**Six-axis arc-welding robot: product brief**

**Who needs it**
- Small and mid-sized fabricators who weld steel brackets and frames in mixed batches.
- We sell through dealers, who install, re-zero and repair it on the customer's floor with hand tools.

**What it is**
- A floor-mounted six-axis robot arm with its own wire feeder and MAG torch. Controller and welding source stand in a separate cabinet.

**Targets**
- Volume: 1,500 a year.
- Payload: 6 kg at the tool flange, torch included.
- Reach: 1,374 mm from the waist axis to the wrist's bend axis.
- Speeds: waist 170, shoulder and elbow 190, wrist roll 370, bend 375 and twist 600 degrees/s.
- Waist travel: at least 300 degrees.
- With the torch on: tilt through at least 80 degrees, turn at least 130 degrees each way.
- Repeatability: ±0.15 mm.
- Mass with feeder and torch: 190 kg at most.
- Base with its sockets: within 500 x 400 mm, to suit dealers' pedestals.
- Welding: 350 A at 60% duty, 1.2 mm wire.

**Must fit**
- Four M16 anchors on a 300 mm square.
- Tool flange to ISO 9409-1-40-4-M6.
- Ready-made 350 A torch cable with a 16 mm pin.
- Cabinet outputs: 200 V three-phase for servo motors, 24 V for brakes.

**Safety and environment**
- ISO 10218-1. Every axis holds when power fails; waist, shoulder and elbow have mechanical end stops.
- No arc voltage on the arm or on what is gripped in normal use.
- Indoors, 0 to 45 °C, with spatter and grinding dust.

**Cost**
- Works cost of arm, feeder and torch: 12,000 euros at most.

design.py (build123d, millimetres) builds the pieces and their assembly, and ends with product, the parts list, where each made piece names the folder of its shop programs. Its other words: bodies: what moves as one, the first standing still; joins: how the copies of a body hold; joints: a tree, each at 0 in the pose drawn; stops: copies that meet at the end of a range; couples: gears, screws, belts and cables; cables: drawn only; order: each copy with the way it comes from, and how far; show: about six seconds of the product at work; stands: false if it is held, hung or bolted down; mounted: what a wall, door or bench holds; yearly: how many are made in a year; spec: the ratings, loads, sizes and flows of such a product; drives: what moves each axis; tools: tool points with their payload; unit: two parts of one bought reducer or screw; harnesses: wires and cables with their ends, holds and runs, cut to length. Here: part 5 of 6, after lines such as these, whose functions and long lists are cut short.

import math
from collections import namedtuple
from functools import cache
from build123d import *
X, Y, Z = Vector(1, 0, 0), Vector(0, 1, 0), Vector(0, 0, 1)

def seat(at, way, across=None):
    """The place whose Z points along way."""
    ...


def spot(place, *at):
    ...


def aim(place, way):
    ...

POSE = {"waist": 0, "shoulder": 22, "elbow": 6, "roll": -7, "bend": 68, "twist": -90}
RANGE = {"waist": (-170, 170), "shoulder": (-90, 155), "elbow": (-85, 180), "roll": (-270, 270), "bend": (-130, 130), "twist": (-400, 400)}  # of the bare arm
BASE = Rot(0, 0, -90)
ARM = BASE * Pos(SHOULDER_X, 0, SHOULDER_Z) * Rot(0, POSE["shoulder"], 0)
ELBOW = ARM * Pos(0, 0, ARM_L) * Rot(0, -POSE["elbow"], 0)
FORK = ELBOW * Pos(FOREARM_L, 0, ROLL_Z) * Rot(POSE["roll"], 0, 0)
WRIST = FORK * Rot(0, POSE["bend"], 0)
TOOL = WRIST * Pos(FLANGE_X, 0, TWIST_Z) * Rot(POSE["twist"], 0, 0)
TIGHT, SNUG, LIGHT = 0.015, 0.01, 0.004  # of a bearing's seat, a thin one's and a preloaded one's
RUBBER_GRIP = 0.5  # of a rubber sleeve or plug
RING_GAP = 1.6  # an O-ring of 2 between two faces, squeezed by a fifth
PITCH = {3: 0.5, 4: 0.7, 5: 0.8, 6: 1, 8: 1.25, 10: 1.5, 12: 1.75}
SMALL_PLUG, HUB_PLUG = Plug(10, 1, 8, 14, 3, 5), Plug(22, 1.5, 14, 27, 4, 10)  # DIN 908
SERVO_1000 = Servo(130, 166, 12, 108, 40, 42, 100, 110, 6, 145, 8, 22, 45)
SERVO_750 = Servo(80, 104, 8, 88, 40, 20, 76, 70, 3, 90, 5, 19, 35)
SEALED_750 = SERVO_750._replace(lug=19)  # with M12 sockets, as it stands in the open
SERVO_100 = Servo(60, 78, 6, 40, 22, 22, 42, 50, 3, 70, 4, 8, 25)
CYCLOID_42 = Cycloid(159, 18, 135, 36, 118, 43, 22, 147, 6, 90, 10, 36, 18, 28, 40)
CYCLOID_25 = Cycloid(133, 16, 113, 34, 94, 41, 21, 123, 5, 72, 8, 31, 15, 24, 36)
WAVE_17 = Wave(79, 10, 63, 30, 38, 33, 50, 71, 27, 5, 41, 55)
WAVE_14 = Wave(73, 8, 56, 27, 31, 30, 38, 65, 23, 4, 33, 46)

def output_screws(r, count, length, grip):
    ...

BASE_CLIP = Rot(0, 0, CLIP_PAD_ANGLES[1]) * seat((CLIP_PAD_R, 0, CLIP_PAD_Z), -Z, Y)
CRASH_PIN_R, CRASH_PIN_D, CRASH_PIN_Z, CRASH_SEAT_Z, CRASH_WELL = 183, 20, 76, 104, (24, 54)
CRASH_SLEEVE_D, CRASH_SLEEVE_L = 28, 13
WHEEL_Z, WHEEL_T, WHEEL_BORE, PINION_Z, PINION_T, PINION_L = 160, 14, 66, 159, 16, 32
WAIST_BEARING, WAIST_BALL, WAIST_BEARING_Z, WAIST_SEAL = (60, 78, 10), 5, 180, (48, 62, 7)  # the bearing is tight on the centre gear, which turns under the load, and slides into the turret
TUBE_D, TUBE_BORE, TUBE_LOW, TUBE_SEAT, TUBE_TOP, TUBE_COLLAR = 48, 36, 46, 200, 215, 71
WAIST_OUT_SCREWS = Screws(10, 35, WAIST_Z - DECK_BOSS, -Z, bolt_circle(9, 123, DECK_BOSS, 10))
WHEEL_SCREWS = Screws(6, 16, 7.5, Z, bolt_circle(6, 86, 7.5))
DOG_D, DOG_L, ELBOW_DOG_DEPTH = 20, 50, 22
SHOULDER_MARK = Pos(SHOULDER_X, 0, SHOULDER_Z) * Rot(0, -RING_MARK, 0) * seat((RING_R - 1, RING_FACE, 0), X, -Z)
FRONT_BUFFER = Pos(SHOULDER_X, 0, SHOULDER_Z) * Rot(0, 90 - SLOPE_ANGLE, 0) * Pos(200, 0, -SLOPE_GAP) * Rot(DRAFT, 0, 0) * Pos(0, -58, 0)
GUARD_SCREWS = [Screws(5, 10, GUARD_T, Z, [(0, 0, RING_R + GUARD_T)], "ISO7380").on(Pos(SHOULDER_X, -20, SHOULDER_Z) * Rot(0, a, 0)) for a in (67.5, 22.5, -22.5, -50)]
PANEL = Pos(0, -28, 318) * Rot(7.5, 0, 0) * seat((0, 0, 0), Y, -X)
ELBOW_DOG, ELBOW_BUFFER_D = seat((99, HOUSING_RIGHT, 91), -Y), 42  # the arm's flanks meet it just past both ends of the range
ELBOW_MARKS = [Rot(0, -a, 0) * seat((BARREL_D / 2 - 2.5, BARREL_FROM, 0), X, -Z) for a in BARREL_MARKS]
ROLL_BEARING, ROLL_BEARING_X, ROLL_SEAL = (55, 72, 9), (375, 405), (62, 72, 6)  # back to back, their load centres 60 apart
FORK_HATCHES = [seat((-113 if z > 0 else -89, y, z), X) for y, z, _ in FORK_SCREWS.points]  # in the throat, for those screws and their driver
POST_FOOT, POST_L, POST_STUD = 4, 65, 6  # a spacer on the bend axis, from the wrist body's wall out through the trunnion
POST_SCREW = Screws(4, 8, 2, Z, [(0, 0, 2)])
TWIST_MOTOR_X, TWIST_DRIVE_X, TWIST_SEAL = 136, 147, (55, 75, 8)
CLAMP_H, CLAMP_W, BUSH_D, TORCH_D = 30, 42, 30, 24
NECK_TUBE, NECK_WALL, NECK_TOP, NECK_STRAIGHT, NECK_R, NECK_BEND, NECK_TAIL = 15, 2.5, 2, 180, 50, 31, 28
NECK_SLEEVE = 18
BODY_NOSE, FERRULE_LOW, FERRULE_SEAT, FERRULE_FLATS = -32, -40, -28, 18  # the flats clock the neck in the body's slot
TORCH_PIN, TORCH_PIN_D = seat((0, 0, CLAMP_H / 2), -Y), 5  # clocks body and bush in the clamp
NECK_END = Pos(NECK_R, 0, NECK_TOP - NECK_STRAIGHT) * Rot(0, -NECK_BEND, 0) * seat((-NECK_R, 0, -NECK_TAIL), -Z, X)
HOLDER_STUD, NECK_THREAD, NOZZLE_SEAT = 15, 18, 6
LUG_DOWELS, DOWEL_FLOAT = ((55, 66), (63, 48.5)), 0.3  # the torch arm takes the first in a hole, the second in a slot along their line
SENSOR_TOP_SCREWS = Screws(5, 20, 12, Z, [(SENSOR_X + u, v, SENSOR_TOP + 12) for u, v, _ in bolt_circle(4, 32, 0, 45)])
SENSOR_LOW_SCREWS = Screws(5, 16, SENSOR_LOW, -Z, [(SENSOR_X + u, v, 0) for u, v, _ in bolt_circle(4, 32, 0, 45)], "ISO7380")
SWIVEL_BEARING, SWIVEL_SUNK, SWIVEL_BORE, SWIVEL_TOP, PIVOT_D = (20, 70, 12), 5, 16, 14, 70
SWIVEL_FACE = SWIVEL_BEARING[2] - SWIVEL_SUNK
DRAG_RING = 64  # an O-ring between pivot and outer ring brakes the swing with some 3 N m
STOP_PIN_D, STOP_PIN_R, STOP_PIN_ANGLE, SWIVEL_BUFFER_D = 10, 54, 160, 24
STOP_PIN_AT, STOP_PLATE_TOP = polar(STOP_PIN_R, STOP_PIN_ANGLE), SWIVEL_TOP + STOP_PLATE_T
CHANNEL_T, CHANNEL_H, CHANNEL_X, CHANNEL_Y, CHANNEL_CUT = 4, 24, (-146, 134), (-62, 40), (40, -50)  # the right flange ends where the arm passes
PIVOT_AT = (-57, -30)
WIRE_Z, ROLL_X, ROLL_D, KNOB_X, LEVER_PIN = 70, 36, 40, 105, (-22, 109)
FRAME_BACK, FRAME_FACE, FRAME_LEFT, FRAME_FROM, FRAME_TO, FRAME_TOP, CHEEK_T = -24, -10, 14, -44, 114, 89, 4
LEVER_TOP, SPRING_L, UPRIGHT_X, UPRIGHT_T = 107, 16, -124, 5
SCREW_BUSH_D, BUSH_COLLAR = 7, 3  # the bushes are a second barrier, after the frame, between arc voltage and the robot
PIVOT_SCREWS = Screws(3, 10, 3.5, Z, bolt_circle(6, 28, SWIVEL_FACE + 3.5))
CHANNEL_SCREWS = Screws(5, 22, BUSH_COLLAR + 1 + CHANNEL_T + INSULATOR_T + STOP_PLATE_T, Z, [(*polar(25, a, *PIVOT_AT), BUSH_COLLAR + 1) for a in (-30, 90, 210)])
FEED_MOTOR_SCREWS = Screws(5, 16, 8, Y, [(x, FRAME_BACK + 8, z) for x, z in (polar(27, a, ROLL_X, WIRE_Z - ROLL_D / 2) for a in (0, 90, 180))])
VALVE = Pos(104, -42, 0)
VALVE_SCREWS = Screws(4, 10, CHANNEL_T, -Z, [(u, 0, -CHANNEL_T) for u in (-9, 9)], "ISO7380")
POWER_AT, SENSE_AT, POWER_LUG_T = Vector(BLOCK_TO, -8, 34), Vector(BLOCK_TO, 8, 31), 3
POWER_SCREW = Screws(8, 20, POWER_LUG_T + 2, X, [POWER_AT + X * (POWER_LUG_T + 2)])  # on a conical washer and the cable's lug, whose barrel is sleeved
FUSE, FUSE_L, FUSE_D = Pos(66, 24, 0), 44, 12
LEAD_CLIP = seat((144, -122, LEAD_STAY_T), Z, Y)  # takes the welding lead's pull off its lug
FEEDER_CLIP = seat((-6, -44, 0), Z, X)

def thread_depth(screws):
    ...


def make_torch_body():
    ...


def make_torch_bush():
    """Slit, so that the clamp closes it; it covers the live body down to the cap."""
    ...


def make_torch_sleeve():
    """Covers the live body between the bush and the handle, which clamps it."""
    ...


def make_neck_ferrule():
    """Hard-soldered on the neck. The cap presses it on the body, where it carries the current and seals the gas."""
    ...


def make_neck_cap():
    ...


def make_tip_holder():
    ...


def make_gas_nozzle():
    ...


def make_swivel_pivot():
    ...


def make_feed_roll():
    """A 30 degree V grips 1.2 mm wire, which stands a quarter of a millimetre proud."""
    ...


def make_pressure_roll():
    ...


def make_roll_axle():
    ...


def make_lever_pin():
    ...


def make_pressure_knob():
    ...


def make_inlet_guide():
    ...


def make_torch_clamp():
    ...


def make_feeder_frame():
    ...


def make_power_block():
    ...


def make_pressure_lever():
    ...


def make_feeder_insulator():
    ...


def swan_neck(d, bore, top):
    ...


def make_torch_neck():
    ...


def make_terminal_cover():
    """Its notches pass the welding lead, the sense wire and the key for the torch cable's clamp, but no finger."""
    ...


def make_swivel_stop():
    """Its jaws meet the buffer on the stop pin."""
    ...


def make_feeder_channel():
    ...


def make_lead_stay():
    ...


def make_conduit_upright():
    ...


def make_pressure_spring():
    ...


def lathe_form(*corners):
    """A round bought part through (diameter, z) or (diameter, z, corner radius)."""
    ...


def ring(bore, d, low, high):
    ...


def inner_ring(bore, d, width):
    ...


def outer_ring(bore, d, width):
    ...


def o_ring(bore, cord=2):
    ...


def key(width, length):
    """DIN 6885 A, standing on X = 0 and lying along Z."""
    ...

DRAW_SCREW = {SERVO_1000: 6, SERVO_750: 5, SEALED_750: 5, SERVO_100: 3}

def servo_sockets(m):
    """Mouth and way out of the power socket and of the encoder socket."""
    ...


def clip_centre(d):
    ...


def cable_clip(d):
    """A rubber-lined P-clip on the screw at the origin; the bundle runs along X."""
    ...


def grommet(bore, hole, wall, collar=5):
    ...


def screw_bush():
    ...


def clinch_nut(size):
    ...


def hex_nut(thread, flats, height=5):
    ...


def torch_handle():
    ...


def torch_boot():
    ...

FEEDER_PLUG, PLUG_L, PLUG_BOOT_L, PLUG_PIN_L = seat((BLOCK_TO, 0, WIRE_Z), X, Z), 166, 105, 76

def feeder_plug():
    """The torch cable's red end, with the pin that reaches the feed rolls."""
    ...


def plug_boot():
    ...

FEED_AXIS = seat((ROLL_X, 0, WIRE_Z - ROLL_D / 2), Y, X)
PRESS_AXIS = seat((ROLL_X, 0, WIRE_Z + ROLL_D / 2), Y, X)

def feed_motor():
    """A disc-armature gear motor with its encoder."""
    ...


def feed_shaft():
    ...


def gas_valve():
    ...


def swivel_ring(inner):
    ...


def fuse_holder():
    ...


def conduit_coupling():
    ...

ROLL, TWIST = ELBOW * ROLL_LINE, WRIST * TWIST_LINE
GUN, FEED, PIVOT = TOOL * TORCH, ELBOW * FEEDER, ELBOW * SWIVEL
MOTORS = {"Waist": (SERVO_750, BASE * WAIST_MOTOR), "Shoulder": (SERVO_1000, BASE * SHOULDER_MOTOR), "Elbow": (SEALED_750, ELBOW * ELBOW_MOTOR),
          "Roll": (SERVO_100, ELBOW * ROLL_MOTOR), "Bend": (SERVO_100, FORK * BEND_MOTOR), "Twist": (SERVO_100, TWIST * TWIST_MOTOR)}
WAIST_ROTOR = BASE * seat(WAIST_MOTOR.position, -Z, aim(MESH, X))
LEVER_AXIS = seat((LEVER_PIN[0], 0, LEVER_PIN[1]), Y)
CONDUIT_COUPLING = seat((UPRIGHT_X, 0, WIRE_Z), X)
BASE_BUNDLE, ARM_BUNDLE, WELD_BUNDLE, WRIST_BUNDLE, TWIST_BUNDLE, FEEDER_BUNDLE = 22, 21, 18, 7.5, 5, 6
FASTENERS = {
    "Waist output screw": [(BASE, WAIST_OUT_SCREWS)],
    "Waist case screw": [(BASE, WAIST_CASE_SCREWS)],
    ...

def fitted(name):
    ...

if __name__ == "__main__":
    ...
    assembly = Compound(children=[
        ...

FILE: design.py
        GUN * make_torch_clamp(),  # Torch clamp-1
        GUN * make_torch_bush(),  # Torch bush-1
        GUN * make_torch_body(),  # Torch body-1
        GUN * make_torch_sleeve(),  # Torch sleeve-1
        GUN * TORCH_PIN * Pos(0, 0, TORCH_D / 2 - 3) * ring(0, TORCH_PIN_D + SNUG, 0, 16),  # Torch pin-1
        GUN * make_neck_ferrule(),  # Neck ferrule-1
        GUN * make_neck_cap(),  # Neck cap-1
        GUN * make_torch_neck(),  # Torch neck-1
        GUN * swan_neck(NECK_SLEEVE, NECK_TUBE, FERRULE_LOW),  # Neck sleeve-1
        GUN * NECK_END * make_tip_holder(),  # Tip holder-1
        GUN * NECK_END * lathe_form((NECK_SLEEVE + 0.1, -8), (21, -8, 0.5), (21, NOZZLE_SEAT), (16, NOZZLE_SEAT), (16, 14), (12, 14), (12, 3), (NECK_SLEEVE + 0.1, 3)),  # Nozzle insulator-1
        GUN * NECK_END * lathe_form((1.4, 20), (6, 20), (6, 26), (8, 26), (8, 44), (4, 53), (1.4, 53)),  # Contact tip-1
        GUN * NECK_END * make_gas_nozzle(),  # Gas nozzle-1
        GUN * torch_handle(),  # Torch handle-1
        GUN * torch_boot(),  # Torch boot-1
        PIVOT * make_swivel_pivot(),  # Swivel pivot-1
        PIVOT * swivel_ring(True),  # Swivel bearing inner-1
        PIVOT * swivel_ring(False),  # Swivel bearing outer-1
        PIVOT * Pos(0, 0, SWIVEL_FACE + RING_GAP / 2) * o_ring(DRAG_RING),  # Swivel O-ring-1
        PIVOT * Pos(*STOP_PIN_AT, -12) * ring(0, STOP_PIN_D, 0, 30),  # Stop pin-1
        PIVOT * Pos(*STOP_PIN_AT) * ring(STOP_PIN_D - RUBBER_GRIP, SWIVEL_BUFFER_D, 0, STOP_PLATE_TOP + 1),  # Swivel buffer-1
        PIVOT * make_swivel_stop(),  # Swivel stop-1
        PIVOT * make_feeder_insulator(),  # Feeder insulator-1
        FEED * make_feeder_channel(),  # Feeder channel-1
        *[FEED * Pos(*p[:2]) * screw_bush() for p in CHANNEL_SCREWS.points],  # Insulating bush
        *[FEED * Pos(*p[:2], BUSH_COLLAR) * ring(5.3, 10, 0, 1) for p in CHANNEL_SCREWS.points],  # Bush washer
        FEED * seat(FEEDER_CLIP.position - Z * CHANNEL_T, -Z) * clinch_nut(4),  # Channel nut-1
        FEED * Pos(*PIVOT_AT) * grommet(SWIVEL_BORE - 2, SWIVEL_BORE + 1, CHANNEL_T),  # Feeder grommet-1
        FEED * make_feeder_frame(),  # Feeder frame-1
        FEED * make_power_block(),  # Power block-1
        FEED * seat(POWER_AT, X) * ring(8.4, 18, POWER_LUG_T, POWER_SCREW.grip),  # Power washer-1
        FEED * make_terminal_cover(),  # Terminal cover-1
        FEED * FUSE * fuse_holder(),  # Sense fuse-1
        FEED * make_lead_stay(),  # Lead stay-1
        FEED * LEAD_CLIP * cable_clip(WELD_BUNDLE),  # Lead clip-1
        FEED * feed_motor(),  # Feed motor-1
        FEED * FEED_AXIS * feed_shaft(),  # Feed motor shaft-1
        FEED * FEED_AXIS * Pos(3.2, 0, 0) * key(3, 10),  # Feed key-1
        FEED * FEED_AXIS * make_feed_roll(),  # Feed roll-1
        FEED * FEED_AXIS * ring(4.3, 16, 6, 8),  # Feed roll washer-1
        FEED * make_pressure_lever(),  # Pressure lever-1
        FEED * LEVER_AXIS * make_lever_pin(),  # Lever pin-1
        FEED * PRESS_AXIS * make_roll_axle(),  # Roll axle-1
        FEED * PRESS_AXIS * Pos(0, 0, -4.5) * inner_ring(10, 30, 9),  # Pressure bearing inner-1
        FEED * PRESS_AXIS * Pos(0, 0, -4.5) * outer_ring(10, 30, 9),  # Pressure bearing outer-1
        FEED * PRESS_AXIS * make_pressure_roll(),  # Pressure roll-1
        FEED * Pos(KNOB_X, 0, FRAME_TOP + 50) * ring(0, 6, -60, 0),  # Knob stud-1
        FEED * Pos(KNOB_X, 0, LEVER_TOP) * make_pressure_spring(),  # Pressure spring-1
        FEED * Pos(KNOB_X, 0, LEVER_TOP + SPRING_L - 12) * make_pressure_knob(),  # Pressure knob-1
        FEED * seat((FRAME_FROM, 0, WIRE_Z), X) * make_inlet_guide(),  # Inlet guide-1
        FEED * make_conduit_upright(),  # Conduit upright-1
        FEED * CONDUIT_COUPLING * conduit_coupling(),  # Conduit coupling-1
        FEED * CONDUIT_COUPLING * Pos(0, 0, UPRIGHT_T) * hex_nut(12, 17),  # Bulkhead nut-2
        FEED * VALVE * gas_valve(),  # Gas valve-1
        FEED * FEEDER_PLUG * feeder_plug(),  # Torch cable plug-1
        FEED * FEEDER_PLUG * plug_boot(),  # Plug boot-1
        *fitted("Waist output screw"),  # Waist output screw
        *fitted("Waist case screw"),  # Waist case screw
        *fitted("Tube screw"),  # Tube screw
        *fitted("Coil arm screw"),  # Coil arm screw
        *fitted("Coil drum screw"),  # Coil drum screw
        *fitted("Floor plate screw"),  # Floor plate screw
        *fitted("Earth screw"),  # Earth screw
        *fitted("Box screw"),  # Box screw
        *fitted("Receptacle screw"),  # Receptacle screw
        *fitted("Clip screw"),  # Clip screw
        *fitted("Stay clip screw"),  # Stay clip screw
        *fitted("Small clip screw"),  # Small clip screw
        *fitted("Wheel screw"),  # Wheel screw
        *fitted("Pinion screw"),  # Pinion screw
        *fitted("Waist motor screw"),  # Waist motor screw
        *fitted("Turret cover screw"),  # Turret cover screw
        *fitted("Shoulder case screw"),  # Shoulder case screw
        *fitted("Shoulder output screw"),  # Shoulder output screw
        *fitted("Adapter screw"),  # Adapter screw

        *fitted("Shoulder motor screw"),  # Shoulder motor screw
        *fitted("Shoulder draw screw"),  # Shoulder draw screw
        *fitted("Guard screw"),  # Guard screw
        *fitted("Zero block screw"),  # Zero block screw
        *fitted("Zero hole screw"),  # Zero hole screw
        *fitted("Cable plate screw"),  # Cable plate screw
        *fitted("Guide screw"),  # Guide screw
        *fitted("Bridge screw"),  # Bridge screw
        *fitted("Lid screw"),  # Lid screw
        *fitted("Cowl screw"),  # Cowl screw
        *fitted("Outlet screw"),  # Outlet screw
        *fitted("Board screw"),  # Board screw
        *fitted("Panel screw"),  # Panel screw
        *fitted("Elbow case screw"),  # Elbow case screw
        *fitted("Elbow output screw"),  # Elbow output screw
        *fitted("Elbow motor screw"),  # Elbow motor screw
        *fitted("Elbow draw screw"),  # Elbow draw screw
        *fitted("Elbow cover screw"),  # Elbow cover screw
        *fitted("Tie bar screw"),  # Tie bar screw
        *fitted("Stay screw"),  # Stay screw
        *fitted("Roll case screw"),  # Roll case screw
        *fitted("Roll output screw"),  # Roll output screw
        *fitted("Coupling screw"),  # Coupling screw
        *fitted("Roll motor screw"),  # Roll motor screw
        *fitted("Cam screw"),  # Cam screw
        *fitted("Forearm screw"),  # Forearm screw
        *fitted("Retainer screw"),  # Retainer screw
        *fitted("Fork screw"),  # Fork screw
        *fitted("Bend case screw"),  # Bend case screw
        *fitted("Bend output screw"),  # Bend output screw
        *fitted("Bend motor screw"),  # Bend motor screw
        *fitted("Motor plate screw"),  # Motor plate screw
        *fitted("Pulley set screw"),  # Pulley set screw
        *fitted("Trunnion screw"),  # Trunnion screw
        *fitted("Side cover screw"),  # Side cover screw
        *fitted("Nose screw"),  # Nose screw
        *fitted("Twist case screw"),  # Twist case screw
        *fitted("Twist motor screw"),  # Twist motor screw
        *fitted("Flange screw"),  # Flange screw
        *fitted("Disc screw"),  # Disc screw
        *fitted("Bracket screw"),  # Bracket screw
        *fitted("Lug screw"),  # Lug screw
        *fitted("Sensor screw"),  # Sensor screw
        *fitted("Sensor plate screw"),  # Sensor plate screw
        *fitted("Clamp screw"),  # Clamp screw
        *fitted("Swivel screw"),  # Swivel screw
        *fitted("Pivot screw"),  # Pivot screw
        *fitted("Channel screw"),  # Channel screw
        *fitted("Frame screw"),  # Frame screw
        *fitted("Feed motor screw"),  # Feed motor screw
        *fitted("Upright screw"),  # Upright screw
        *fitted("Valve screw"),  # Valve screw
        *fitted("Lead stay screw"),  # Lead stay screw
        *fitted("Power block screw"),  # Power block screw
        *fitted("Power screw"),  # Power screw
        *fitted("Sense screw"),  # Sense screw
        *fitted("Terminal cover screw"),  # Terminal cover screw
        *fitted("Fuse screw"),  # Fuse screw
        *fitted("Feed roll screw"),  # Feed roll screw
        *fitted("Axle screw"),  # Axle screw
        *fitted("Lever screw"),  # Lever screw
        *fitted("Plug clamp screw"),  # Plug clamp screw
    ])


# ---------------------------------------------------------------- the product

TURQUOISE, WHITE, GREY, BLACK = "#5fd0e6 paint", "#f0ecea paint", "#8e8f8b paint", "black paint"
IRON, A356, AL, C45, GEAR_STEEL, BAR_STEEL = "cast iron", "aluminium A356", "aluminium 6061-T6", "steel C45", "case-hardening steel 16MnCr5", "free-cutting steel 11SMnPb30"
SHEET_STEEL, PLATE_STEEL, BRASS, LAMINATE = "steel DC01", "mild steel S235", "brass C360", "phenolic laminate"


def thread(d, pitch, start, end, male=False):
    return {"male": male, "d": d, "pitch": pitch, "from": list(start), "to": list(end)}


def axial(d, pitch, start, end, male=False):
    return thread(d, pitch, (0, 0, start), (0, 0, end), male)


def taps(*sets):
    return [thread(s.size, PITCH[s.size], Vector(p) - s.way * s.grip, Vector(p) - s.way * (s.grip + thread_depth(s))) for s in sets for p in s.points]


def made(material, finish, *names, **more):
    return {name: {"folder": name.lower().replace(" ", "_"), "material": material, "finish": finish, **more} for name in names}


def bought(name, grams=None, finish="steel", material="steel", **more):
    return {"bought": name, "finish": finish, "material": material, **({"grams": grams} if grams else {}), **more}


def rubber(name, compound="rubber NBR", **more):
    return bought(name, None, "black rubber", compound, **more)


def servo(axis, watts, grams):
    m, name = MOTORS[axis][0], f"AC servo motor 200 V {watts} W 3000 rpm (5000 at most) with shaft seal, 24 V brake and absolute encoder ({axis.lower()})"
    shaft = [axial(DRAW_SCREW[m], PITCH[DRAW_SCREW[m]], m.reach, m.reach - 2.5 * DRAW_SCREW[m])]
    return {f"{axis} stator": bought(name, round(0.55 * grams), BLACK), f"{axis} rotor": bought(name, round(0.2 * grams), threads=shaft),
            f"{axis} brake": bought(name, round(0.2 * grams), BLACK), f"{axis} encoder": bought(name, round(0.05 * grams), "aluminium", "aluminium")}


def cycloid(axis, r, name, grams):
    return {f"{axis} reducer case": bought(name, round(0.3 * grams)), f"{axis} reducer input gear": bought(name, round(0.05 * grams)),
            f"{axis} reducer carrier": bought(name, round(0.7 * grams), threads=taps(output_screws(r, 9, 25, 10)))}


def wave(axis, r, name, grams):
    return {f"{axis} circular spline": bought(name, round(0.6 * grams)), f"{axis} wave generator": bought(name, round(0.12 * grams)),
            f"{axis} flexspline": bought(name, round(0.28 * grams), threads=taps(output_screws(r, 6, 16, 8)))}


def bearing(name, kind):
    return {f"{name} bearing {part}": {"bought": kind} if kind.startswith("BEARING") else bought(kind) for part in ("inner", "outer")}


def copies(*names):
    """A name with its number is that copy; without, all screws or washers of that name, or the one copy."""
    count = {name: sum(len(s.points) for _, s in sets) for name, sets in FASTENERS.items()}
    count |= {"Disc washer": count["Disc screw"], "Insulating bush": count["Channel screw"], "Bush washer": count["Channel screw"], "Lug dowel": len(LUG_DOWELS), "Box nut": count["Receptacle screw"]}
    return [c for n in names for c in ([n] if n[-1].isdigit() or n[0] == "@" else [f"{n}-{k + 1}" for k in range(count.get(n, 1))])]


def case_of(axis):
    return [f"{axis} {part}" for part in ("stator", "brake", "encoder")]


def rings(name, k=1):
    return f"{name} bearing inner-{k}", f"{name} bearing outer-{k}"


def hinge(name, on, moves, place, way=Z, **more):
    travel = {"range": [end - POSE[name] for end in RANGE[name]]} if name in RANGE else {}
    return {"name": name, "type": "hinge", "on": on, "moves": moves, "at": list(place.position), "axis": list(aim(place, way)), **travel, **more}


def first(*names):
    return {"put": copies(*names)}


def put(place, way, travel, *names):
    return {"put": copies(*names), "from": list(aim(place, way)), "travel": travel}


def drive_in(name, which=0):
    """One set of the screws of that name."""
    place, s = FASTENERS[name][which]
    before = sum(len(t.points) for _, t in FASTENERS[name][:which])
    return put(place, s.way, s.length + 25, *copies(name)[before:before + len(s.points)])


def group(name, *steps):
    return {"group": name, "steps": list(steps)}


PIECES = {
    **made(IRON, TURQUOISE, "Base", "Turret"),
    **made(A356, TURQUOISE, "Lower arm", "Elbow housing", "Turret cover", "Drum lid", "Cable cowl"),
    **made(A356, WHITE, "Forearm tube", "Side cover"),
    **made(A356, GREY, "Wrist fork", "Wrist body"),
    **made(AL, "#5a5d62 paint", "Wrist nose"),
    **made(AL, WHITE, "Roll retainer"),
    **made(AL, TURQUOISE, "Zero block"),
    **made(AL, "aluminium", "Bend cap", "Motor pulley", "Bend pulley", "Torch bracket", "Torch arm", "Torch clamp", "Pressure lever", "Coil drum"),
    **made(LAMINATE, "#1c2430 plastic", "Feeder frame", threads=[thread(10, 1.5, (FRAME_FROM, 0, WIRE_Z), (FRAME_FROM + 16, 0, WIRE_Z)), thread(6, 1, (KNOB_X, 0, FRAME_TOP), (KNOB_X, 0, FRAME_TOP - 11))]),
    **made(GEAR_STEEL, "steel", "Waist wheel", "Waist pinion", "Feed roll", "Pressure roll"),
    **made(C45, "blackened steel", "Motor adapter", "Tool flange", "Stop dog"),
    **made(C45, "steel", "Cable tube", "Roll coupling", "Roll hub", "Seal sleeve", "Bend shaft", "Trunnion", "Swivel pivot"),
    **made("aluminium 7075-T6", "aluminium", "Roll shaft"),  # it grows with heat as the tube round it does
    **made(BAR_STEEL, "steel", "Inner spacer", "Outer spacer", "Cam spacer", "Roll axle", "Lever pin"),
    **made(SHEET_STEEL, TURQUOISE, "Connector box", "Shoulder guard", "Elbow cover"),
    **made(SHEET_STEEL, "zinc steel", "Floor plate", "Tie bridge", "Tie bar", "Motor plate"),
    **made(PLATE_STEEL, "zinc steel", "Coil arm"),
    **made(PLATE_STEEL, TURQUOISE, "Cable plate"),
    **made("structural steel S355", WHITE, "Feeder channel"),
    **made(PLATE_STEEL, BLACK, "Conduit stay", "Conduit upright", "Lead stay", "Swivel stop"),
    **made("aluminium 5052-H32", WHITE, "Arm panel"),
    **made("aluminium 5052-H32", TURQUOISE, "Mark plate"),
    **made("rubber NBR", "black rubber", "Box gasket", "Side gasket"),
    **made(LAMINATE, "#8f8c86 plastic", "Insulating disc"),
    **made(LAMINATE, "black plastic", "Torch bush", "Torch sleeve", "Feeder insulator"),
    **made("acetal (POM)", "black plastic", "Cable guide"),
    **made("PBT-GF30 V0", "black plastic", "Terminal cover"),
    **made("structural steel S355", "blackened steel", "Waist stop pin"),
    **made(BRASS, "brass", "Neck ferrule"),
    **made(BRASS, "tin", "Power block"),
    **made(LAMINATE, "#3db4dc paint", "Neck cap", threads=[axial(TORCH_D, 1.5, -19, -35)]),
    **made(LAMINATE, "black plastic", "Pressure knob", threads=[axial(6, 1, 12, 34)]),
    **made(BRASS, "brass", "Torch body", threads=[axial(TORCH_D, 1.5, BODY_NOSE, -16, True), axial(16, 1.5, 86, 71, True)]),
    **made(BRASS, "brass", "Tip holder", threads=[axial(12, 1.75, -HOLDER_STUD, -2, True), axial(12, 1, 14, 5, True)]),
    **made(BRASS, "brass", "Inlet guide", threads=[axial(10, 1.5, 16, 2, True)]),
    **made("copper", "copper", "Torch neck", threads=[thread(12, 1.75, NECK_END.position, spot(NECK_END, 0, 0, -NECK_THREAD))]),
    **made("copper", "copper", "Gas nozzle"),
    **made("spring steel", "steel", "Pressure spring"),
    **made("FR4", "green plastic", "Battery board"),
    **servo("Waist", 750, 3300), **servo("Shoulder", 1000, 8400), **servo("Elbow", 750, 3300),
    **servo("Roll", 100, 900), **servo("Bend", 100, 900), **servo("Twist", 100, 900),
    **{f"Waist reducer {part}": bought("hollow cycloidal reducer size 50, 32.54:1, 490 N m, with angular-contact bearings and seals", grams, **more)
       for part, grams, more in (("case", 4400, {}), ("carrier", 10200, {"threads": taps(WAIST_OUT_SCREWS)}), ("centre gear", 1200, {"threads": taps(WHEEL_SCREWS.on(Pos(0, 0, WHEEL_Z)))}))},
    **cycloid("Shoulder", CYCLOID_42, "cycloidal reducer size 42, 141:1, 412 N m, with angular-contact bearings and seal", 6300),
    **cycloid("Elbow", CYCLOID_25, "cycloidal reducer size 25, 107.66:1, 245 N m, with angular-contact bearings and seal", 3800),
    **wave("Roll", WAVE_17, "strain wave reducer size 17, 80:1, with sealed crossed-roller bearing", 680),
    **wave("Bend", WAVE_17, "strain wave reducer size 17, 50:1, with sealed crossed-roller bearing", 680),
    **wave("Twist", WAVE_14, "strain wave reducer size 14, 50:1, with sealed crossed-roller bearing", 520),
    **bearing("Centre", "ball bearing 6812, 60 x 78 x 10"), **bearing("Roll", "angular contact ball bearing 71811 AC, 55 x 72 x 9, flush ground, greased for life"),
    **bearing("Trunnion", "ball bearing 6806-2RS, 30 x 42 x 7"), **bearing("Input", "ball bearing 698-2RS C3, 8 x 19 x 6"), **bearing("Tail", "ball bearing 685-2RS C3, 5 x 11 x 5"),
    **bearing("Pressure", "BEARING 6200"),
    **{f"Swivel bearing {part}": bought("crossed-roller bearing 20 x 70 x 12 with mounting holes, sealed and preloaded, C0 8.3 kN", grams, **more)
       for part, grams, more in (("inner", 80, {"threads": taps(PIVOT_SCREWS)}), ("outer", 210, {}))},
    **{name: rubber("rotary shaft lip seal %d x %d x %d" % size) for name, size in (("Waist seal", WAIST_SEAL), ("Roll seal", ROLL_SEAL), ("Twist seal", TWIST_SEAL))},
    **{f"{name} O-ring": {"bought": f"ORING {bore}x2"} for name, bore in (("Waist carrier", 90), ("Waist case", 185), ("Motor", 72), ("Shoulder motor", 112),
       ("Shoulder carrier", 64), ("Elbow carrier", 46), ("Tube", TUBE_D), ("Shoulder case", CYCLOID_42.body_d - 5), ("Elbow case", CYCLOID_25.body_d - 5),
       ("Spline", WAVE_17.seal), ("Twist spline", WAVE_14.seal), ("Wrist motor", SERVO_100.spigot + 2), ("Swivel", DRAG_RING))},
    **{name: {"bought": f"{sets[0][1].kind} M{sets[0][1].size}x{sets[0][1].length}"} for name, sets in FASTENERS.items()},
    "Bend belt": rubber("toothed belt HTD 405-5M-9", "rubber CR"),
    "Motor key": bought("parallel key DIN 6885 A 6 x 6 x 22"),
    "Shaft key": bought("parallel key DIN 6885 A 6 x 6 x 14"),
    "Feed key": bought("parallel key DIN 6885 A 3 x 3 x 10"),
    "Earth lock washer": bought("serrated lock washer DIN 6798 A 5.3"),
    "Earth stud": {"bought": "STUD M5x10"},
    "Earth nut": {"bought": "ISO4032 M5"},
    "Box nut": {"bought": "CLINCH M4"},
    "Channel nut": {"bought": "CLINCH M4"},
    "Plate nut": {"bought": "CLINCH M6"},
    "Disc washer": bought("washer ISO 7092 6.4 x 11 x 1.6"),
    "Pinion washer": bought("shaft end washer 5.5 x 25 x 3"),
    "Feed roll washer": bought("shaft end washer 4.3 x 16 x 2"),
    "Insulating bush": bought("insulating shoulder bush for M5, 7 x 3.8, collar 11 x 3", None, "black plastic", "PPS-GF40"),
    "Bush washer": {"bought": "ISO7089 M5"},
    "Power washer": bought("conical spring washer DIN 6796, 8.4 x 18 x 2"),
    "Feeder grommet": rubber("cable grommet 17"),
    "Swivel buffer": rubber(f"buffer sleeve {STOP_PIN_D} x {SWIVEL_BUFFER_D} x {STOP_PLATE_TOP + 1}"),
    "Sense fuse": bought("touch-proof fuse holder with ceramic fuse 5 x 20, 1 A, 250 V DC, breaking 1500 A", 10, "black plastic", "PA6"),
    "Flange dowel": {"bought": "ISO2338 6x16"},
    "Bracket dowel": {"bought": "ISO2338 5x12"},
    "Lug dowel": {"bought": "ISO2338 4x16"},
    "Torch pin": bought("zirconia dowel pin 5 x 16", 2, "white plastic", "ceramic"),
    "Neck sleeve": bought("silicone-coated glass sleeving 15 x 18, 4 kV, 260 C", 22, "#1f6fae plastic", "silicone"),
    "Tube bush": bought(f"snap bush {TUBE_BORE} with rounded mouth", None, "black plastic", "PA6"),
    "Hatch plug": bought("push-in blanking plug 11", None, "white plastic", "rubber NBR"),
    "Stop pin": {"bought": "ISO2338 10x30"},
    "Knob stud": {"bought": "ROD M6x60"},
    **{name: bought(f"screw plug DIN 908 M{p.d} x {p.pitch} with captive seal", threads=[axial(p.d, p.pitch, 0, -p.length, True)]) for name, p in (("Grease plug", SMALL_PLUG), ("Hub plug", HUB_PLUG))},
    "Eye bolt": bought("eye bolt DIN 580 M12", 180, "zinc steel", threads=[axial(12, 1.75, 0, -20.5, True)]),
    "Waist buffer": rubber(f"buffer sleeve {CRASH_PIN_D} x {CRASH_SLEEVE_D} x {CRASH_SLEEVE_L}"),
    "Elbow buffer": rubber(f"buffer sleeve {DOG_D} x {ELBOW_BUFFER_D} x 25, polyurethane 95 Shore A", "rubber PUR"),
    "Rear buffer": rubber("stop buffer 40 x 60 with M8 stud, polyurethane 90 Shore A", "rubber PUR", threads=[axial(8, 1.25, 0, -10, True)]),
    "Front buffer": rubber("stop buffer 40 x 20 with M8 stud, polyurethane 90 Shore A", "rubber PUR", threads=[axial(8, 1.25, 0, -10, True)]),
    "Deck grommet": rubber("split cable grommet 25"),
    "Roll grommet": rubber("split cable sleeve 10 x 27"),
    "Base cable clip": bought(f"rubber-lined P-clip {BASE_BUNDLE}", 18, "zinc steel"),
    "Arm cable clip": bought(f"rubber-lined P-clip {ARM_BUNDLE}", 17, "zinc steel"),
    "Fork cable clip": bought(f"rubber-lined P-clip {WRIST_BUNDLE}", 4, "zinc steel"),
    "Twist lead clip": bought(f"rubber-lined P-clip {TWIST_BUNDLE}", 3, "zinc steel"),
    "Lead post": bought(f"hexagon spacer M4 x {POST_L}, male and female", None, "zinc steel", threads=[axial(4, 0.7, -POST_L, -POST_L - POST_STUD, True), *taps(POST_SCREW)]),
    "Feeder cable clip": bought(f"rubber-lined P-clip {FEEDER_BUNDLE}", 3, "zinc steel"),
    "Lead clip": bought(f"rubber-lined P-clip {WELD_BUNDLE}", 16, BLACK),
    "Conduit clip": bought("rubber-lined P-clip 12", 12, "zinc steel"),
    "Conduit outlet": bought("slanted flange fitting for conduit NW23", 60, "#2aa9dc plastic", "PA6"),
    "Welding cable outlet": bought("slanted flange cable gland 20", 20, "black plastic", "PA6"),
    "Conduit gland": bought("conduit gland NW23 M25", 35, "#2aa9dc plastic", "PA6", threads=[axial(25, 1.5, 0, -8, True)]),
    "Drive receptacle": bought("circular receptacle, square flange, 52 crimp contacts 500 V, 13 A steady, 20 A at peak", 110, "aluminium", "aluminium"),
    "Control receptacle": bought("circular receptacle, square flange, 37 crimp contacts 250 V 5 A", 70, "aluminium", "aluminium"),
    "Welding socket": bought("insulated welding panel socket 400 A", 90, "black plastic", "PA6", threads=[axial(22, 1.5, 0, 14, True)]),
    "Welding socket nut": bought("lock nut M22 x 1.5", 4, "black plastic", "PA6", threads=[axial(22, 1.5, 0, 5)]),
    "Gas inlet": bought("bulkhead push-in union for 6 mm hose, M12 x 1", 25, "brass", "brass", threads=[axial(12, 1, 0, 14, True)]),
    "Bulkhead nut": bought("lock nut M12 x 1", 6, "brass", "brass", threads=[axial(12, 1, 0, 5)]),
    "Conduit coupling": bought("wire conduit quick coupling M12 x 1 with insulating liner", 90, "chrome", threads=[axial(12, 1, 0, 12, True)]),
    "Shock sensor": bought("torch shock sensor with break contact 24 V", 380, "aluminium", "aluminium", threads=taps(SENSOR_TOP_SCREWS, SENSOR_LOW_SCREWS)),
    "Nozzle insulator": bought("shouldered nozzle insulator M12 x 1 to M16 x 1", 5, "black plastic", "bakelite", threads=[axial(12, 1, 5, 14), axial(16, 1, NOZZLE_SEAT, 14, True)]),
    "Contact tip": bought("contact tip M6 for 1.2 mm wire", 10, "copper", "copper", threads=[axial(6, 1, 20, 26, True)]),
    "Torch handle": bought("torch cable 350 A, torch end", 320, "#b8506e plastic", "PA6", threads=[axial(16, 1.5, 71, 88)]),
    "Torch boot": rubber("torch cable kink guard, torch end"),
    "Torch cable plug": bought("torch cable 350 A, feeder end", 480, "#e88ca0 plastic", "PA6"),
    "Plug boot": bought("torch cable kink guard, feeder end", None, "#9aa4bc plastic", "rubber NBR"),
    "Feed motor": bought("wire feed gear motor 24 V 65 W 160 rpm with encoder and insulated shaft", 2600, "#1c3450 paint", threads=taps(FEED_MOTOR_SCREWS)),
    "Feed motor shaft": bought("wire feed gear motor 24 V 65 W 160 rpm with encoder and insulated shaft", 60, threads=[axial(4, 0.7, 5.5, -7)]),
    "Gas valve": bought("solenoid gas valve 24 V 5 W", 140, BLACK, "brass", threads=taps(VALVE_SCREWS)),
}

FORK_PLUGS = [f"Hatch plug-{k + 2}" for k in range(len(FORK_HATCHES))]
BODIES = {
    "base": copies("Base"),
    "turret": copies("Turret", "Waist reducer case", "Waist case O-ring", "Waist case screw", "Centre bearing outer", *case_of("Waist"), "Motor O-ring-1", "Waist motor screw",
                     "Cable tube", "Tube O-ring", "Tube screw", "Tube bush", "Coil arm", "Coil arm screw", "Coil drum", "Coil drum screw", "Base cable clip-2", "Stay clip screw-3",
                     "Grease plug-1", "Grease plug-3", "Shoulder case O-ring", "Turret cover", "Turret cover screw", "Eye bolt", "Mark plate-1", "Rear buffer", "Front buffer", "Deck grommet", "Shoulder reducer case",
                     "Shoulder case screw", "Motor adapter", "Adapter screw", *case_of("Shoulder"), "Shoulder motor O-ring", "Shoulder motor screw", "Shoulder guard", "Guard screw", "Zero block",
                     "Zero block screw", "Zero hole screw", "Cable plate", "Cable plate screw", "Cable guide", "Guide screw", "Tie bridge", "Bridge screw", "Arm cable clip-1", "Clip screw-3", "Plate nut", "Drum lid", "Lid screw"),
    "waist wheel": copies("Waist reducer centre gear", "Waist wheel", "Wheel screw", "Centre bearing inner"),
    "waist rotor": copies("Waist rotor", "Motor key-1", "Waist pinion", "Pinion washer", "Pinion screw"),
    "shoulder rotor": copies("Shoulder rotor", "Motor key-2", "Shoulder reducer input gear", "Shoulder draw screw"),
    "lower arm": copies("Lower arm", "Hub plug-1", "Hub plug-2", "Shoulder reducer carrier", "Shoulder carrier O-ring", "Shoulder output screw", "Cable cowl", "Cowl screw", "Arm cable clip-2", "Clip screw-2",
                        "Earth lock washer-3", "Earth screw-2", "Battery board", "Board screw", "Arm panel", "Panel screw", "Conduit outlet", "Welding cable outlet", "Outlet screw", "Elbow reducer carrier",
                        "Elbow carrier O-ring", "Elbow output screw"),
    "elbow": copies("Elbow housing", "Elbow reducer case", "Elbow case screw", *case_of("Elbow"), "Motor O-ring-2", "Elbow motor screw", "Elbow case O-ring", "Grease plug-4", "Conduit gland", "Tie bar", "Tie bar screw",
                    "Roll grommet", "Elbow cover", "Elbow cover screw", "Conduit stay", "Stay screw", "Conduit clip", "Stay clip screw-1", *case_of("Roll"), "Roll motor screw",
                    "Roll circular spline", "Roll case screw", "Forearm tube", "Forearm screw", "Roll bearing outer-1", "Roll bearing outer-2", "Outer spacer", "Roll retainer",
                    "Retainer screw", "Roll seal", "Swivel bearing outer", "Swivel screw", "Stop pin", "Swivel buffer",
                    "Stop dog", "Elbow buffer", "Mark plate-2", "Mark plate-3", "Hatch plug", "Spline O-ring-1", "Wrist motor O-ring-1"),
    "elbow rotor": copies("Elbow rotor", "Motor key-3", "Elbow reducer input gear", "Elbow draw screw"),
    "roll rotor": copies("Roll rotor", "Roll wave generator", "Cam screw-1"),
    "forearm": copies("Wrist fork", "Roll flexspline", "Roll coupling", "Roll output screw", "Roll shaft", "Shaft key-1", "Shaft key-2", "Roll hub", "Roll bearing inner-1",
                      "Roll bearing inner-2", "Inner spacer", "Seal sleeve", "Fork screw", *FORK_PLUGS, "Side cover-1", "Side cover-2", "Side cover screw", *case_of("Bend"),
                      "Bend motor screw", "Motor plate", "Motor plate screw", "Bend belt", "Input bearing outer", "Bend cap", "Bend circular spline", "Bend case screw", "Trunnion",
                      "Trunnion screw", "Trunnion bearing inner", "Fork cable clip-1", "Small clip screw-1", "Twist lead clip", "Small clip screw-3",
                      "Coupling screw", "Side gasket-1", "Side gasket-2", "Spline O-ring-2"),
    "bend rotor": copies("Bend rotor", "Motor pulley", "Pulley set screw-1"),
    "bend input": copies("Bend shaft", "Cam spacer", "Bend pulley", "Pulley set screw-2", "Bend wave generator", "Input bearing inner", "Tail bearing inner"),
    "wrist": copies("Wrist body", "Bend flexspline", "Bend output screw", "Tail bearing outer", "Trunnion bearing outer", "Wrist nose", "Nose screw", *case_of("Twist"), "Twist motor screw",
                    "Twist circular spline", "Twist case screw", "Twist seal", "Twist spline O-ring", "Wrist motor O-ring-2", "Lead post", "Twist lead clip-2", "Small clip screw-4"),
    "twist rotor": copies("Twist rotor", "Twist wave generator", "Cam screw-2"),
    "torch": copies("Tool flange", "Twist flexspline", "Flange screw", "Flange dowel", "Insulating disc", "Disc washer", "Disc screw", "Torch bracket", "Bracket screw", "Torch arm", "Lug screw",
                    "Shock sensor", "Sensor screw", "Sensor plate screw", "Torch clamp", "Clamp screw", "Torch bush", "Torch body", "Torch sleeve", "Neck cap", "Torch neck", "Neck ferrule",
                    "Tip holder", "Nozzle insulator", "Contact tip", "Gas nozzle", "Torch handle", "Torch boot", "Bracket dowel", "Lug dowel", "Torch pin", "Neck sleeve"),
    "feeder": copies("Feeder channel", "Channel nut", "Feeder grommet", "Swivel pivot", "Swivel bearing inner", "Pivot screw", "Swivel O-ring", "Swivel stop", "Feeder insulator", "Insulating bush",
                     "Channel screw", "Feeder frame", "Frame screw", "Feed motor", "Feed motor screw", "Pressure lever", "Lever pin", "Lever screw", "Roll axle", "Axle screw",
                     "Pressure bearing inner", "Knob stud", "Pressure spring", "Pressure knob", "Inlet guide", "Conduit upright", "Upright screw", "Conduit coupling", "Bulkhead nut-2",
                     "Gas valve", "Valve screw", "Torch cable plug", "Plug clamp screw", "Plug boot", "Power screw", "Feeder cable clip-1", "Small clip screw-2",
                     "Bush washer", "Power block", "Power block screw", "Power washer", "Sense screw", "Lead stay", "Lead stay screw", "Lead clip", "Stay clip screw-2",
                     "Terminal cover", "Terminal cover screw", "Sense fuse", "Fuse screw"),
    "feed roll": copies("Feed motor shaft", "Feed key", "Feed roll", "Feed roll washer", "Feed roll screw"),
    "pressure roll": copies("Pressure roll", "Pressure bearing outer"),
}

# Seals, pins, grommets, boots and clinch parts come oversize and are drawn at their holes' size
PRESSED = [("Centre bearing inner", "Waist reducer centre gear"), ("Waist seal", "Base"), ("Deck grommet", "Turret"),
           ("Waist stop pin", "Base"), ("Waist buffer", "Waist stop pin"), ("Stop dog", "Elbow housing"), ("Elbow buffer", "Stop dog"), ("Tube bush", "Cable tube"),
           ("Roll grommet-1", "Forearm tube"), ("Hatch plug", "Forearm tube"), *((plug, "Wrist fork") for plug in FORK_PLUGS),
           ("Roll shaft", "Roll hub"), ("Roll bearing inner-1", "Roll hub"), ("Roll bearing inner-2", "Roll hub"),
           ("Roll seal", "Roll retainer"), ("Input bearing inner", "Bend shaft"), ("Tail bearing inner", "Bend shaft"), ("Trunnion bearing inner", "Trunnion"), ("Twist seal", "Wrist nose"),
           ("Flange dowel", "Tool flange"), *((pin, "Torch bracket") for pin in copies("Bracket dowel", "Lug dowel")), ("Torch pin", "Torch clamp"), ("Stop pin", "Elbow housing"), ("Swivel buffer", "Stop pin"),
           ("Pressure bearing outer", "Pressure roll"), ("Torch boot", "Torch handle"), ("Plug boot", "Torch cable plug"), ("Feeder grommet", "Feeder channel"),
           ("Earth stud", "Connector box"), ("Plate nut", "Cable plate"), ("Channel nut", "Feeder channel"), *((nut, "Connector box") for nut in copies("Box nut"))]

ORDER = [
    # The reducer's centre gear comes loose, and stands on the press's table to take its bearing.
    group("centre gear", first("Waist reducer centre gear"), put(BASE, Z, 50, "Waist wheel"), drive_in("Wheel screw"), put(BASE, Z, 30, *rings("Centre"))),
    group("waist reducer", first("Waist reducer case", "Waist reducer carrier"), put(BASE, Z, 90, "Waist case O-ring"), put(BASE, -Z, 20, "Waist carrier O-ring"), put(BASE, Z, 40, "@centre gear")),
    group("base", first("Base"), put(BASE, Z, 80, "Waist stop pin"), put(BASE, Z, 30, "Waist buffer"), put(BASE, -Y, 20, "Grease plug-2")),
    group("cable tube", first("Cable tube"), put(BASE, Z, 30, "Tube O-ring"), put(BASE, Z, 20, "Tube bush")),
    group("waist", first("Turret"), put(BASE, -Z, 100, "@cable tube"), put(BASE, -Z, 170, "Tube screw"), put(BASE, -Z, 160, "@waist reducer"), drive_in("Waist case screw"),
          put(BASE, -Z, 120, "@base"), drive_in("Waist output screw"), put(BASE, -Z, 80, "Waist seal"), put(BASE, -Z, 60, "Coil arm"), put(BASE, -Z, 60, "Coil arm screw")),
    first("@waist"),
    group("waist motor", first(*case_of("Waist"), "Waist rotor"), put(BASE, -Z, 50, "Motor O-ring-1"), put(WAIST_ROTOR, X, 50, "Motor key-1"), put(BASE, -Z, 50, "Waist pinion"),
          put(BASE, -Z, 20, "Pinion washer"), drive_in("Pinion screw")),
    put(BASE, Z, 100, "Grease plug-1"), put(BASE, Z, 280, "@waist motor"), drive_in("Waist motor screw"),
    put(BASE, Z, 40, "Eye bolt"), put(BASE, Z, 30, "Rear buffer"), put(BASE * FRONT_BUFFER, Z, 30, "Front buffer"), put(BASE, Z, 30, "Deck grommet"),
    put(BASE, -Y, 70, "Shoulder reducer case", "Shoulder reducer carrier", "Shoulder reducer input gear"), drive_in("Shoulder case screw"),
    put(BASE, Y, 160, "Shoulder case O-ring"), put(BASE, Y, 160, "Motor adapter"), put(BASE, Y, 180, "Adapter screw"), put(BASE, X, 30, "Grease plug-3"),
    group("shoulder motor", first(*case_of("Shoulder"), "Shoulder rotor"), put(BASE, -Y, 60, "Shoulder motor O-ring"), put(BASE, -X, 80, "Motor key-2")),
    put(BASE, Y, 180, "@shoulder motor"), drive_in("Shoulder motor screw"), drive_in("Shoulder draw screw"),
    put(BASE, Z, 100, "Shoulder guard"), *(drive_in("Guard screw", k) for k in range(len(GUARD_SCREWS))), put(BASE, Z, 30, "Zero block"), drive_in("Zero block screw"),
    drive_in("Zero hole screw"), put(BASE * SHOULDER_MARK, Z, 20, "Mark plate-1"),
    group("arm", first("Lower arm"), put(ARM, -Y, 30, "Hub plug-1", "Hub plug-2"), put(ARM, Y, 70, "Battery board"), drive_in("Board screw"),
          put(ARM, -Y, 20, "Conduit outlet", "Welding cable outlet"), drive_in("Outlet screw")),
    put(ARM, -Y, 20, "Shoulder carrier O-ring"), put(ARM, -Y, 40, "@arm"), drive_in("Shoulder output screw"),
    group("elbow motor", first(*case_of("Elbow"), "Elbow rotor"), put(ELBOW, -Y, 50, "Motor O-ring-2"), put(ELBOW, -X, 60, "Motor key-3")),
    group("pivot", first("Swivel pivot"), put(PIVOT, -Z, 30, "Swivel O-ring")),
    group("roll reducer", first("Roll circular spline", "Roll flexspline", "Roll wave generator"), put(ELBOW, -X, 20, "Spline O-ring-1")),
    group("roll motor", first(*case_of("Roll"), "Roll rotor"), put(ELBOW, X, 40, "Wrist motor O-ring-1")),
    group("elbow", first("Elbow housing"), put(ELBOW, -Y, 50, "Elbow case O-ring"),
          put(ELBOW, -Y, 80, "Elbow reducer case", "Elbow reducer carrier", "Elbow reducer input gear"), drive_in("Elbow case screw"),
          put(ELBOW, Y, 130, "@elbow motor"), drive_in("Elbow motor screw"), drive_in("Elbow draw screw"), put(ELBOW, -Y, 20, "Elbow carrier O-ring"), put(ELBOW, X, 30, "Grease plug-4"),
          put(ELBOW, -Y, 40, "Stop dog"), put(ELBOW, -Y, 40, "Elbow buffer"), *(put(ELBOW * mark, Z, 20, f"Mark plate-{k}") for k, mark in enumerate(ELBOW_MARKS, 2)),
          put(ELBOW, X, 70, "@roll reducer"), drive_in("Roll case screw"),
          put(ELBOW, -X, 180, "@roll motor"), drive_in("Roll motor screw"), drive_in("Cam screw"), put(ELBOW, X, 40, "Roll coupling"), drive_in("Roll output screw"),
          put(ELBOW, -X, 30, "Tie bar"), drive_in("Tie bar screw"),
          put(ELBOW, -Y, 30, "Conduit gland"), put(PIVOT, Z, 20, *rings("Swivel")), drive_in("Swivel screw"), put(PIVOT, Z, 30, "@pivot"), drive_in("Pivot screw"),
          put(PIVOT, Z, 30, "Stop pin"), put(PIVOT, Z, 30, "Swivel buffer")),
    put(ELBOW, Y, 60, "@elbow"), drive_in("Elbow output screw"),
    group("roll shaft", first("Roll shaft"), put(ROLL, X, 20, "Shaft key-2"), put(ELBOW, X, 60, "Roll hub"), put(ELBOW, X, 70, *rings("Roll")),
          put(ELBOW, X, 60, "Inner spacer", "Outer spacer"), put(ELBOW, X, 40, *rings("Roll", 2)), put(ELBOW, X, 30, "Seal sleeve")),
    # The forearm harness is tied and wound on the open shaft; its tail goes ahead of it into the tube.
    group("forearm", first("Forearm tube"), put(ELBOW, X, 290, "@roll shaft"), put(ELBOW, X, 30, "Roll retainer"), drive_in("Retainer screw"),
          put(ELBOW, X, 30, "Roll seal"), put(FORK, X, 30, "Wrist fork"), put(FORK, X, 280, "Fork screw"), put(FORK, X, 180, *FORK_PLUGS),
          {"put": ["Shaft key-1"], "path": [list(aim(ROLL, move)) for move in (X * 5, Z * -40)]}, put(ELBOW, -X, 40, "Roll grommet")),
    put(ELBOW, X, 60, "@forearm"), *(put(ROLL, Z, 55, name) for name in copies("Forearm screw")), put(ROLL, -X, 70, "Coupling screw"), put(ROLL, -X, 20, "Hatch plug"),
    group("bend motor", first(*case_of("Bend"), "Bend rotor"), put(FORK, Y, 40, "Motor plate"), drive_in("Bend motor screw"), put(FORK, Y, 30, "Motor pulley"), drive_in("Pulley set screw")),
    put(FORK, Y, 110, "@bend motor"), drive_in("Motor plate screw"), put(WRIST, X, 120, "Wrist body"),
    group("bend shaft", first("Bend shaft"), put(FORK, Y, 30, *rings("Input"))),
    group("bend reducer", first("Bend circular spline", "Bend flexspline", "Bend wave generator"), put(FORK, Y, 50, "@bend shaft"), put(FORK, -Y, 30, "Cam spacer"), put(FORK, -Y, 20, *rings("Tail")),
          put(FORK, Y, 40, "Spline O-ring-2")),
    put(FORK, Y, 60, "@bend reducer"), drive_in("Bend output screw"),
    put(FORK, Y, 40, "Bend cap"), drive_in("Bend case screw"), put(FORK, Y, 30, "Bend belt"), put(FORK, Y, 30, "Bend pulley"), drive_in("Pulley set screw", 1),
    put(FORK, -Y, 80, "Lead post"), put(FORK, -Y, 20, "Fork cable clip-1"), drive_in("Small clip screw"),
    group("twist reducer", first("Twist circular spline", "Twist flexspline", "Twist wave generator"), put(WRIST, -X, 20, "Twist spline O-ring")),
    group("twist motor", first(*case_of("Twist"), "Twist rotor"), put(WRIST, X, 40, "Wrist motor O-ring-2")),
    group("flange", first("Tool flange"), put(WRIST, X, 20, "Flange dowel")),
    group("nose", first("Wrist nose"), put(WRIST, X, 60, "@twist reducer"), drive_in("Twist case screw"),
          put(WRIST, -X, 50, "@twist motor"), drive_in("Twist motor screw"), drive_in("Cam screw", 1), put(WRIST, X, 20, "Twist seal"),
          put(WRIST, X, 30, "@flange"), drive_in("Flange screw")),
    put(WRIST, X, 100, "@nose"), drive_in("Nose screw"),
    # The twist motor's leads are tied to the post; the trunnion slides on over both.
    group("trunnion", first("Trunnion"), put(FORK, Y, 20, *rings("Trunnion"))),
    put(FORK, -Y, 50, "@trunnion"), drive_in("Trunnion screw"),
    put(FORK, -Y, 20, "Twist lead clip-2"), drive_in("Small clip screw", 3), put(FORK, -Y, 20, "Twist lead clip-1"), drive_in("Small clip screw", 2),
    group("pressure roll", first("Pressure roll"), put(FEED, Y, 20, *rings("Pressure")), put(FEED, -Y, 20, "Roll axle")),
    group("lever", first("Pressure lever"), put(FEED, -Y, 30, "@pressure roll"), drive_in("Axle screw")),
    group("channel", first("Feeder channel"), put(FEED, -Z, 20, "Channel nut"), put(FEED, Z, 20, "Feeder grommet"),
          put(FEED, Z, 20, "Conduit upright"), drive_in("Upright screw"), put(FEED, -X, 30, "Conduit coupling"), put(FEED, X, 20, "Bulkhead nut-2"),
          put(FEED, Z, 20, "Lead stay"), drive_in("Lead stay screw"), put(FEED, Z, 20, "Gas valve"), drive_in("Valve screw"), put(FEED, Z, 20, "Feeder frame"), drive_in("Frame screw"),
          put(FEED, X, 20, "Power block"), drive_in("Power block screw"), put(FEED, Z, 20, "Sense fuse"), drive_in("Fuse screw")),
    put(FEED, Z, 30, "Swivel stop"), put(FEED, Z, 30, "Feeder insulator"), put(FEED, Z, 40, "@channel"), put(FEED, Z, 15, "Insulating bush"), put(FEED, Z, 15, "Bush washer"), drive_in("Channel screw"),
    # The arm harness is threaded now, from the base up. Cowl and cable plate hang on it until the clip and the earth wire behind them are fast.
    put(BASE, -Z, 70, "Base cable clip-2"), drive_in("Stay clip screw", 2), put(BASE, -Z, 70, "Coil drum"), drive_in("Coil drum screw"),
    {"put": ["Base cable clip-1"], "path": [list(aim(BASE * BASE_CLIP, move)) for move in (Z * 3, Y * -25, Z * 70)]}, drive_in("Clip screw"), put(BASE, -Z, 70, "Earth lock washer"), drive_in("Earth screw"),
    put(ARM, -Y, 60, "Arm cable clip-2"), drive_in("Clip screw", 1), put(ARM, -Y, 60, "Earth lock washer-3"), drive_in("Earth screw", 1), put(ARM, -Y, 30, "Cable cowl"), drive_in("Cowl screw"),
    group("cable plate", first("Cable plate"), put(BASE, Y, 20, "Plate nut"), put(BASE, -Y, 30, "Cable guide"), drive_in("Guide screw")),
    put(BASE, -Y, 30, "@cable plate"), drive_in("Cable plate screw"), put(BASE, -Y, 80, "Tie bridge"), drive_in("Bridge screw"), put(BASE, -Y, 20, "Arm cable clip-1"), drive_in("Clip screw", 2),
    put(FEED, Z, 20, "Feeder cable clip-1"), drive_in("Small clip screw", 1), put(FEED, Z, 20, "Lead clip"), drive_in("Stay clip screw", 1),
    put(FEED, X, 20, "Power washer"), drive_in("Power screw"), drive_in("Sense screw"),
    put(FEED, -Y, 50, "Feed motor", "Feed motor shaft"), drive_in("Feed motor screw"), put(FEED, X, 15, "Feed key"), put(FEED, Y, 30, "Feed roll"),
    put(FEED, Y, 20, "Feed roll washer"), drive_in("Feed roll screw"), put(FEED, Y, 40, "@lever"), put(FEED, Y, 40, "Lever pin"), drive_in("Lever screw"), put(FEED, Z, 40, "Knob stud"),
    put(FEED, Z, 40, "Pressure spring"), put(FEED, Z, 40, "Pressure knob"), put(FEED, -X, 30, "Inlet guide"),
    group("connector box", first("Connector box"), put(BASE, X, 50, "Box nut"), put(BASE, -X, 20, "Earth stud"), put(BASE, X, 50, "Earth lock washer-2"), put(BASE, X, 50, "Earth nut"),
          put(BASE, -X, 30, "Drive receptacle", "Control receptacle", "Welding socket", "Gas inlet"), drive_in("Receptacle screw"),
          put(BASE, X, 50, "Welding socket nut", "Bulkhead nut-1")),
    put(TOOL, X, 30, "Insulating disc"), put(TOOL, X, 30, "Disc washer"), drive_in("Disc screw"),
    group("bracket", first("Torch bracket"), put(TOOL, -X, 20, "Bracket dowel"), put(TOOL, Y, 20, "Lug dowel")),
    put(TOOL, X, 30, "@bracket"), drive_in("Bracket screw"),
    group("neck", first("Torch neck"), put(GUN, Z, 50, "Neck ferrule"), *({"put": copies(name), "along": "Torch neck-1"} for name in ("Neck sleeve", "Neck cap")),
          *(put(GUN * NECK_END, Z, 60, name) for name in ("Tip holder", "Nozzle insulator", "Contact tip", "Gas nozzle"))),
    group("torch", first("Shock sensor"), put(GUN, Z, 20, "Torch arm"), drive_in("Sensor screw"), put(GUN, -Z, 40, "Torch clamp"), drive_in("Sensor plate screw"),
          put(GUN, Z, 90, "Torch bush"), put(GUN, Z, 120, "Torch body"), put(GUN, -Y, 20, "Torch pin"), drive_in("Clamp screw"), put(GUN, -Z, 70, "@neck"),
          put(GUN, Z, 60, "Torch sleeve"), put(GUN, Z, 40, "Torch handle"), put(GUN, Z, 30, "Torch boot")),
    put(TOOL, Y, 80, "@torch"), drive_in("Lug screw"),
    # The clamp screw goes in loose, and is tightened through the cover once the plug is in.
    drive_in("Plug clamp screw"), put(FEED, X, 50, "Terminal cover"), put(FEED, X, 50, "Terminal cover screw"), put(FEED, X, 110, "Torch cable plug"), put(FEED, X, 30, "Plug boot"),
    put(BASE, -X, 20, "Box gasket"), put(BASE, -X, 40, "@connector box"), drive_in("Box screw"), put(BASE, -Z, 20, "Floor plate"), drive_in("Floor plate screw"),
    put(BASE, Z, 100, "Turret cover"), drive_in("Turret cover screw"), put(BASE, -Y, 40, "Drum lid"), drive_in("Lid screw"), put(ARM * PANEL, Z, 20, "Arm panel"), drive_in("Panel screw"),
    put(ELBOW, -X, 20, "Elbow cover"), drive_in("Elbow cover screw"), put(ELBOW, -X, 20, "Conduit stay"), drive_in("Stay screw"), put(ELBOW, X, 20, "Conduit clip"), drive_in("Stay clip screw"),
    put(FORK, Y, 40, "Side gasket-1"), put(FORK, Y, 40, "Side cover-1"), drive_in("Side cover screw"),
    put(FORK, -Y, 40, "Side gasket-2"), put(FORK, -Y, 40, "Side cover-2"), drive_in("Side cover screw", 1),
]

# ---------------------------------------------------------------- wiring
# The controller and the welding source stand in a cabinet of their own; the leads end at the connector box.
#   Rail                        Source                       Load                                    Lead
#   200 V three-phase, 6 A      servo stage 2                shoulder motor, 18 A at peak            4 x AWG18, drive receptacle
#   200 V three-phase, 4.3 A    servo stages 1 and 3         waist and elbow motors, 13 A at peak    4 x AWG18 each, drive receptacle
#   200 V three-phase, 1.1 A    servo stages 4 to 6          wrist motors, 3.3 A at peak             4 x AWG22 each, drive receptacle
#   24 V, 3 A                   six brake outputs            six spring brakes                       2 x AWG22 each (wrist: AWG26), drive receptacle
#   5 V, 1 A                    six serial encoder inputs    six absolute encoders                   4 x 0.14 screened each, control receptacle
#   3.6 V, 0.3 mA               battery board                the encoders' turn counters             2 x AWG26 each
#   24 V, 4 A                   wire feed governor           feed motor                              2 x AWG20, drive receptacle
#   5 V, 0.05 A                 wire feed governor           feed motor's encoder                    4 x 0.14 screened, control receptacle
#   24 V, 0.2 A                 gas output, collision input  gas valve, shock sensor                 2 x AWG26 each, drive and control receptacle
#   36 V, 350 A at 60% duty     welding source               power block, torch cable, torch         5 x 16 mm2, welding socket
#   36 V, 0.01 A                power block, 1 A fuse        the source's arc voltage input          1 x AWG22, drive receptacle
# The cabinet's two-channel stop circuit cuts the servo stages, drops the brake outputs and ends the arc.
# Base, connector box and lower arm have earth wires of their own, the other links those of their motors.
# Each screen has a contact of its own in every plug, and is earthed in the cabinet.
# Each welding core is listed with 54 A, the steady current that heats it as 70 A at 60% duty do

MOTOR_LEADS = {SERVO_1000: (18, 6, 0.8, "M23 6", "M17 7"), SERVO_750: (18, 4.3, 0.45, "Mini-Fit 2x3", "Nano-Fit 2x4"), SEALED_750: (18, 4.3, 0.45, "M12 power 6", "M12 8"),
               SERVO_100: (22, 1.1, 0.3, "Micro-Fit 2x3", "Nano-Fit 2x4")}
THREADED = {"fitted_in_place": True}  # its contacts are crimped on the bench, and go into the housing after threading


def point(place, *at):
    return list(spot(place, *at))


def terminal(on, by, place, at, out, row, **more):
    return {"on": on, "by": by, "at": point(place, *at), "out": list(aim(place, out)), "row": list(aim(place, row)), **more}

def grid(count, pitch):
    return sorted(((pitch * (i + 0.5), pitch * (j + 0.5)) for i in range(-5, 5) for j in range(-5, 5)), key=lambda p: math.hypot(*p))[:count]


def contacts(on, by, place, spots, **more):
    """Wire ends in the place's XY plane."""
    return terminal(on, by, place, (0, 0, 0), Z, X, pins={str(k): point(place, *p, 0) for k, p in enumerate(spots, 1)}, **more)


def motor_plugs(axis, **more):
    m, place = MOTORS[axis]
    angled = {"exit": list(-Z)} if m is SERVO_1000 else {}
    owners = (f"{axis} brake-1" if angled else f"{axis} encoder-1", f"{axis} encoder-1")
    return {f"{axis} {name}": terminal(on, by, place, mouth, way, Z if angled else Y, **angled, **more)
            for name, on, by, (mouth, way) in zip(("power", "signal"), owners, MOTOR_LEADS[m][3:], servo_sockets(m))}


def inline(by, mates, body, place, at, out, row, **more):
    """A half of a plug pair."""
    return {"by": by, "mates": mates, "body": body, "at": point(place, *at), "out": list(aim(place, out)), "row": list(aim(place, row)), **more}


def wrist_plugs(out, other):
    """Behind the elbow cover."""
    return {f"Wrist {kind}": inline(by, f"{other}.Wrist {kind}", "elbow", ELBOW, (-30, y, 124), out, X, after="Sense screw-1")
            for kind, by, y in (("power", "Micro-Fit 2x6", -9), ("signal", "Nano-Fit 2x7", -23))}


def twist_plugs(out, other, **more):
    """Under the right side cover: the 200 V and the encoder have a plug each."""
    return {f"Twist {kind}": inline(by, f"{other}.Twist {kind}", "forearm", FORK, (-94, -57, z), out, Z, after="Trunnion screw-4", **more)
            for kind, by, z in (("power", "Micro-Fit 2x3", -17), ("signal", "Nano-Fit 2x4", -30))}


def hold(place, at, along, **by):
    return {**by, "at": point(place, *at), "along": list(aim(place, along))}


def clipped(copy, place, bundle):
    return hold(place, clip_centre(bundle), X, by=copy, after=copy)


def pins(end):
    return (f"{end}.{k}" for k in range(1, 60))


def wire(net, source, load, gauge, colour, amps):
    return [net, next(source), next(load), f"AWG{gauge} {colour} PTFE flex", amps]


def encoder_cable(name, source, load, *signals):
    """Two twisted pairs under a screen, whose drain wire takes the last contact."""
    cores = zip(("5V", "0V", *signals, "screen"), ("orange", "grey", "blue", "violet", "clear"))
    rows = [(f"{name} {net}", *next(source).split("."), *next(load).split("."), colour) for net, colour in cores]
    return {"kind": "4x0.14 screened twisted pair PTFE torsion robot cable", "d": 2.8, "from": rows[0][1], "to": rows[0][3],
            "cores": [[net, a, b, colour, 0.1] for net, _, a, _, b, colour in rows]}


def power_leads(axis, source, load):
    gauge, amps, brake = MOTOR_LEADS[MOTORS[axis][0]][:3]
    return [*(wire(f"{axis} {net}", source, load, gauge, colour, amps * (net != "PE")) for net, colour in (("U", "red"), ("V", "white"), ("W", "black"), ("PE", "green-yellow"))),
            *(wire(f"{axis} brake{pole}", source, load, gauge + 4, "yellow", brake) for pole in "+-")]


def signal_leads(axis, source, load, cells=None):
    return [encoder_cable(axis, source, load, "data+", "data-"),
            *(wire(net, cells or source, load, 26, colour, 0.001) for net, colour in (("VBAT", "pink"), ("GND", "brown")))]
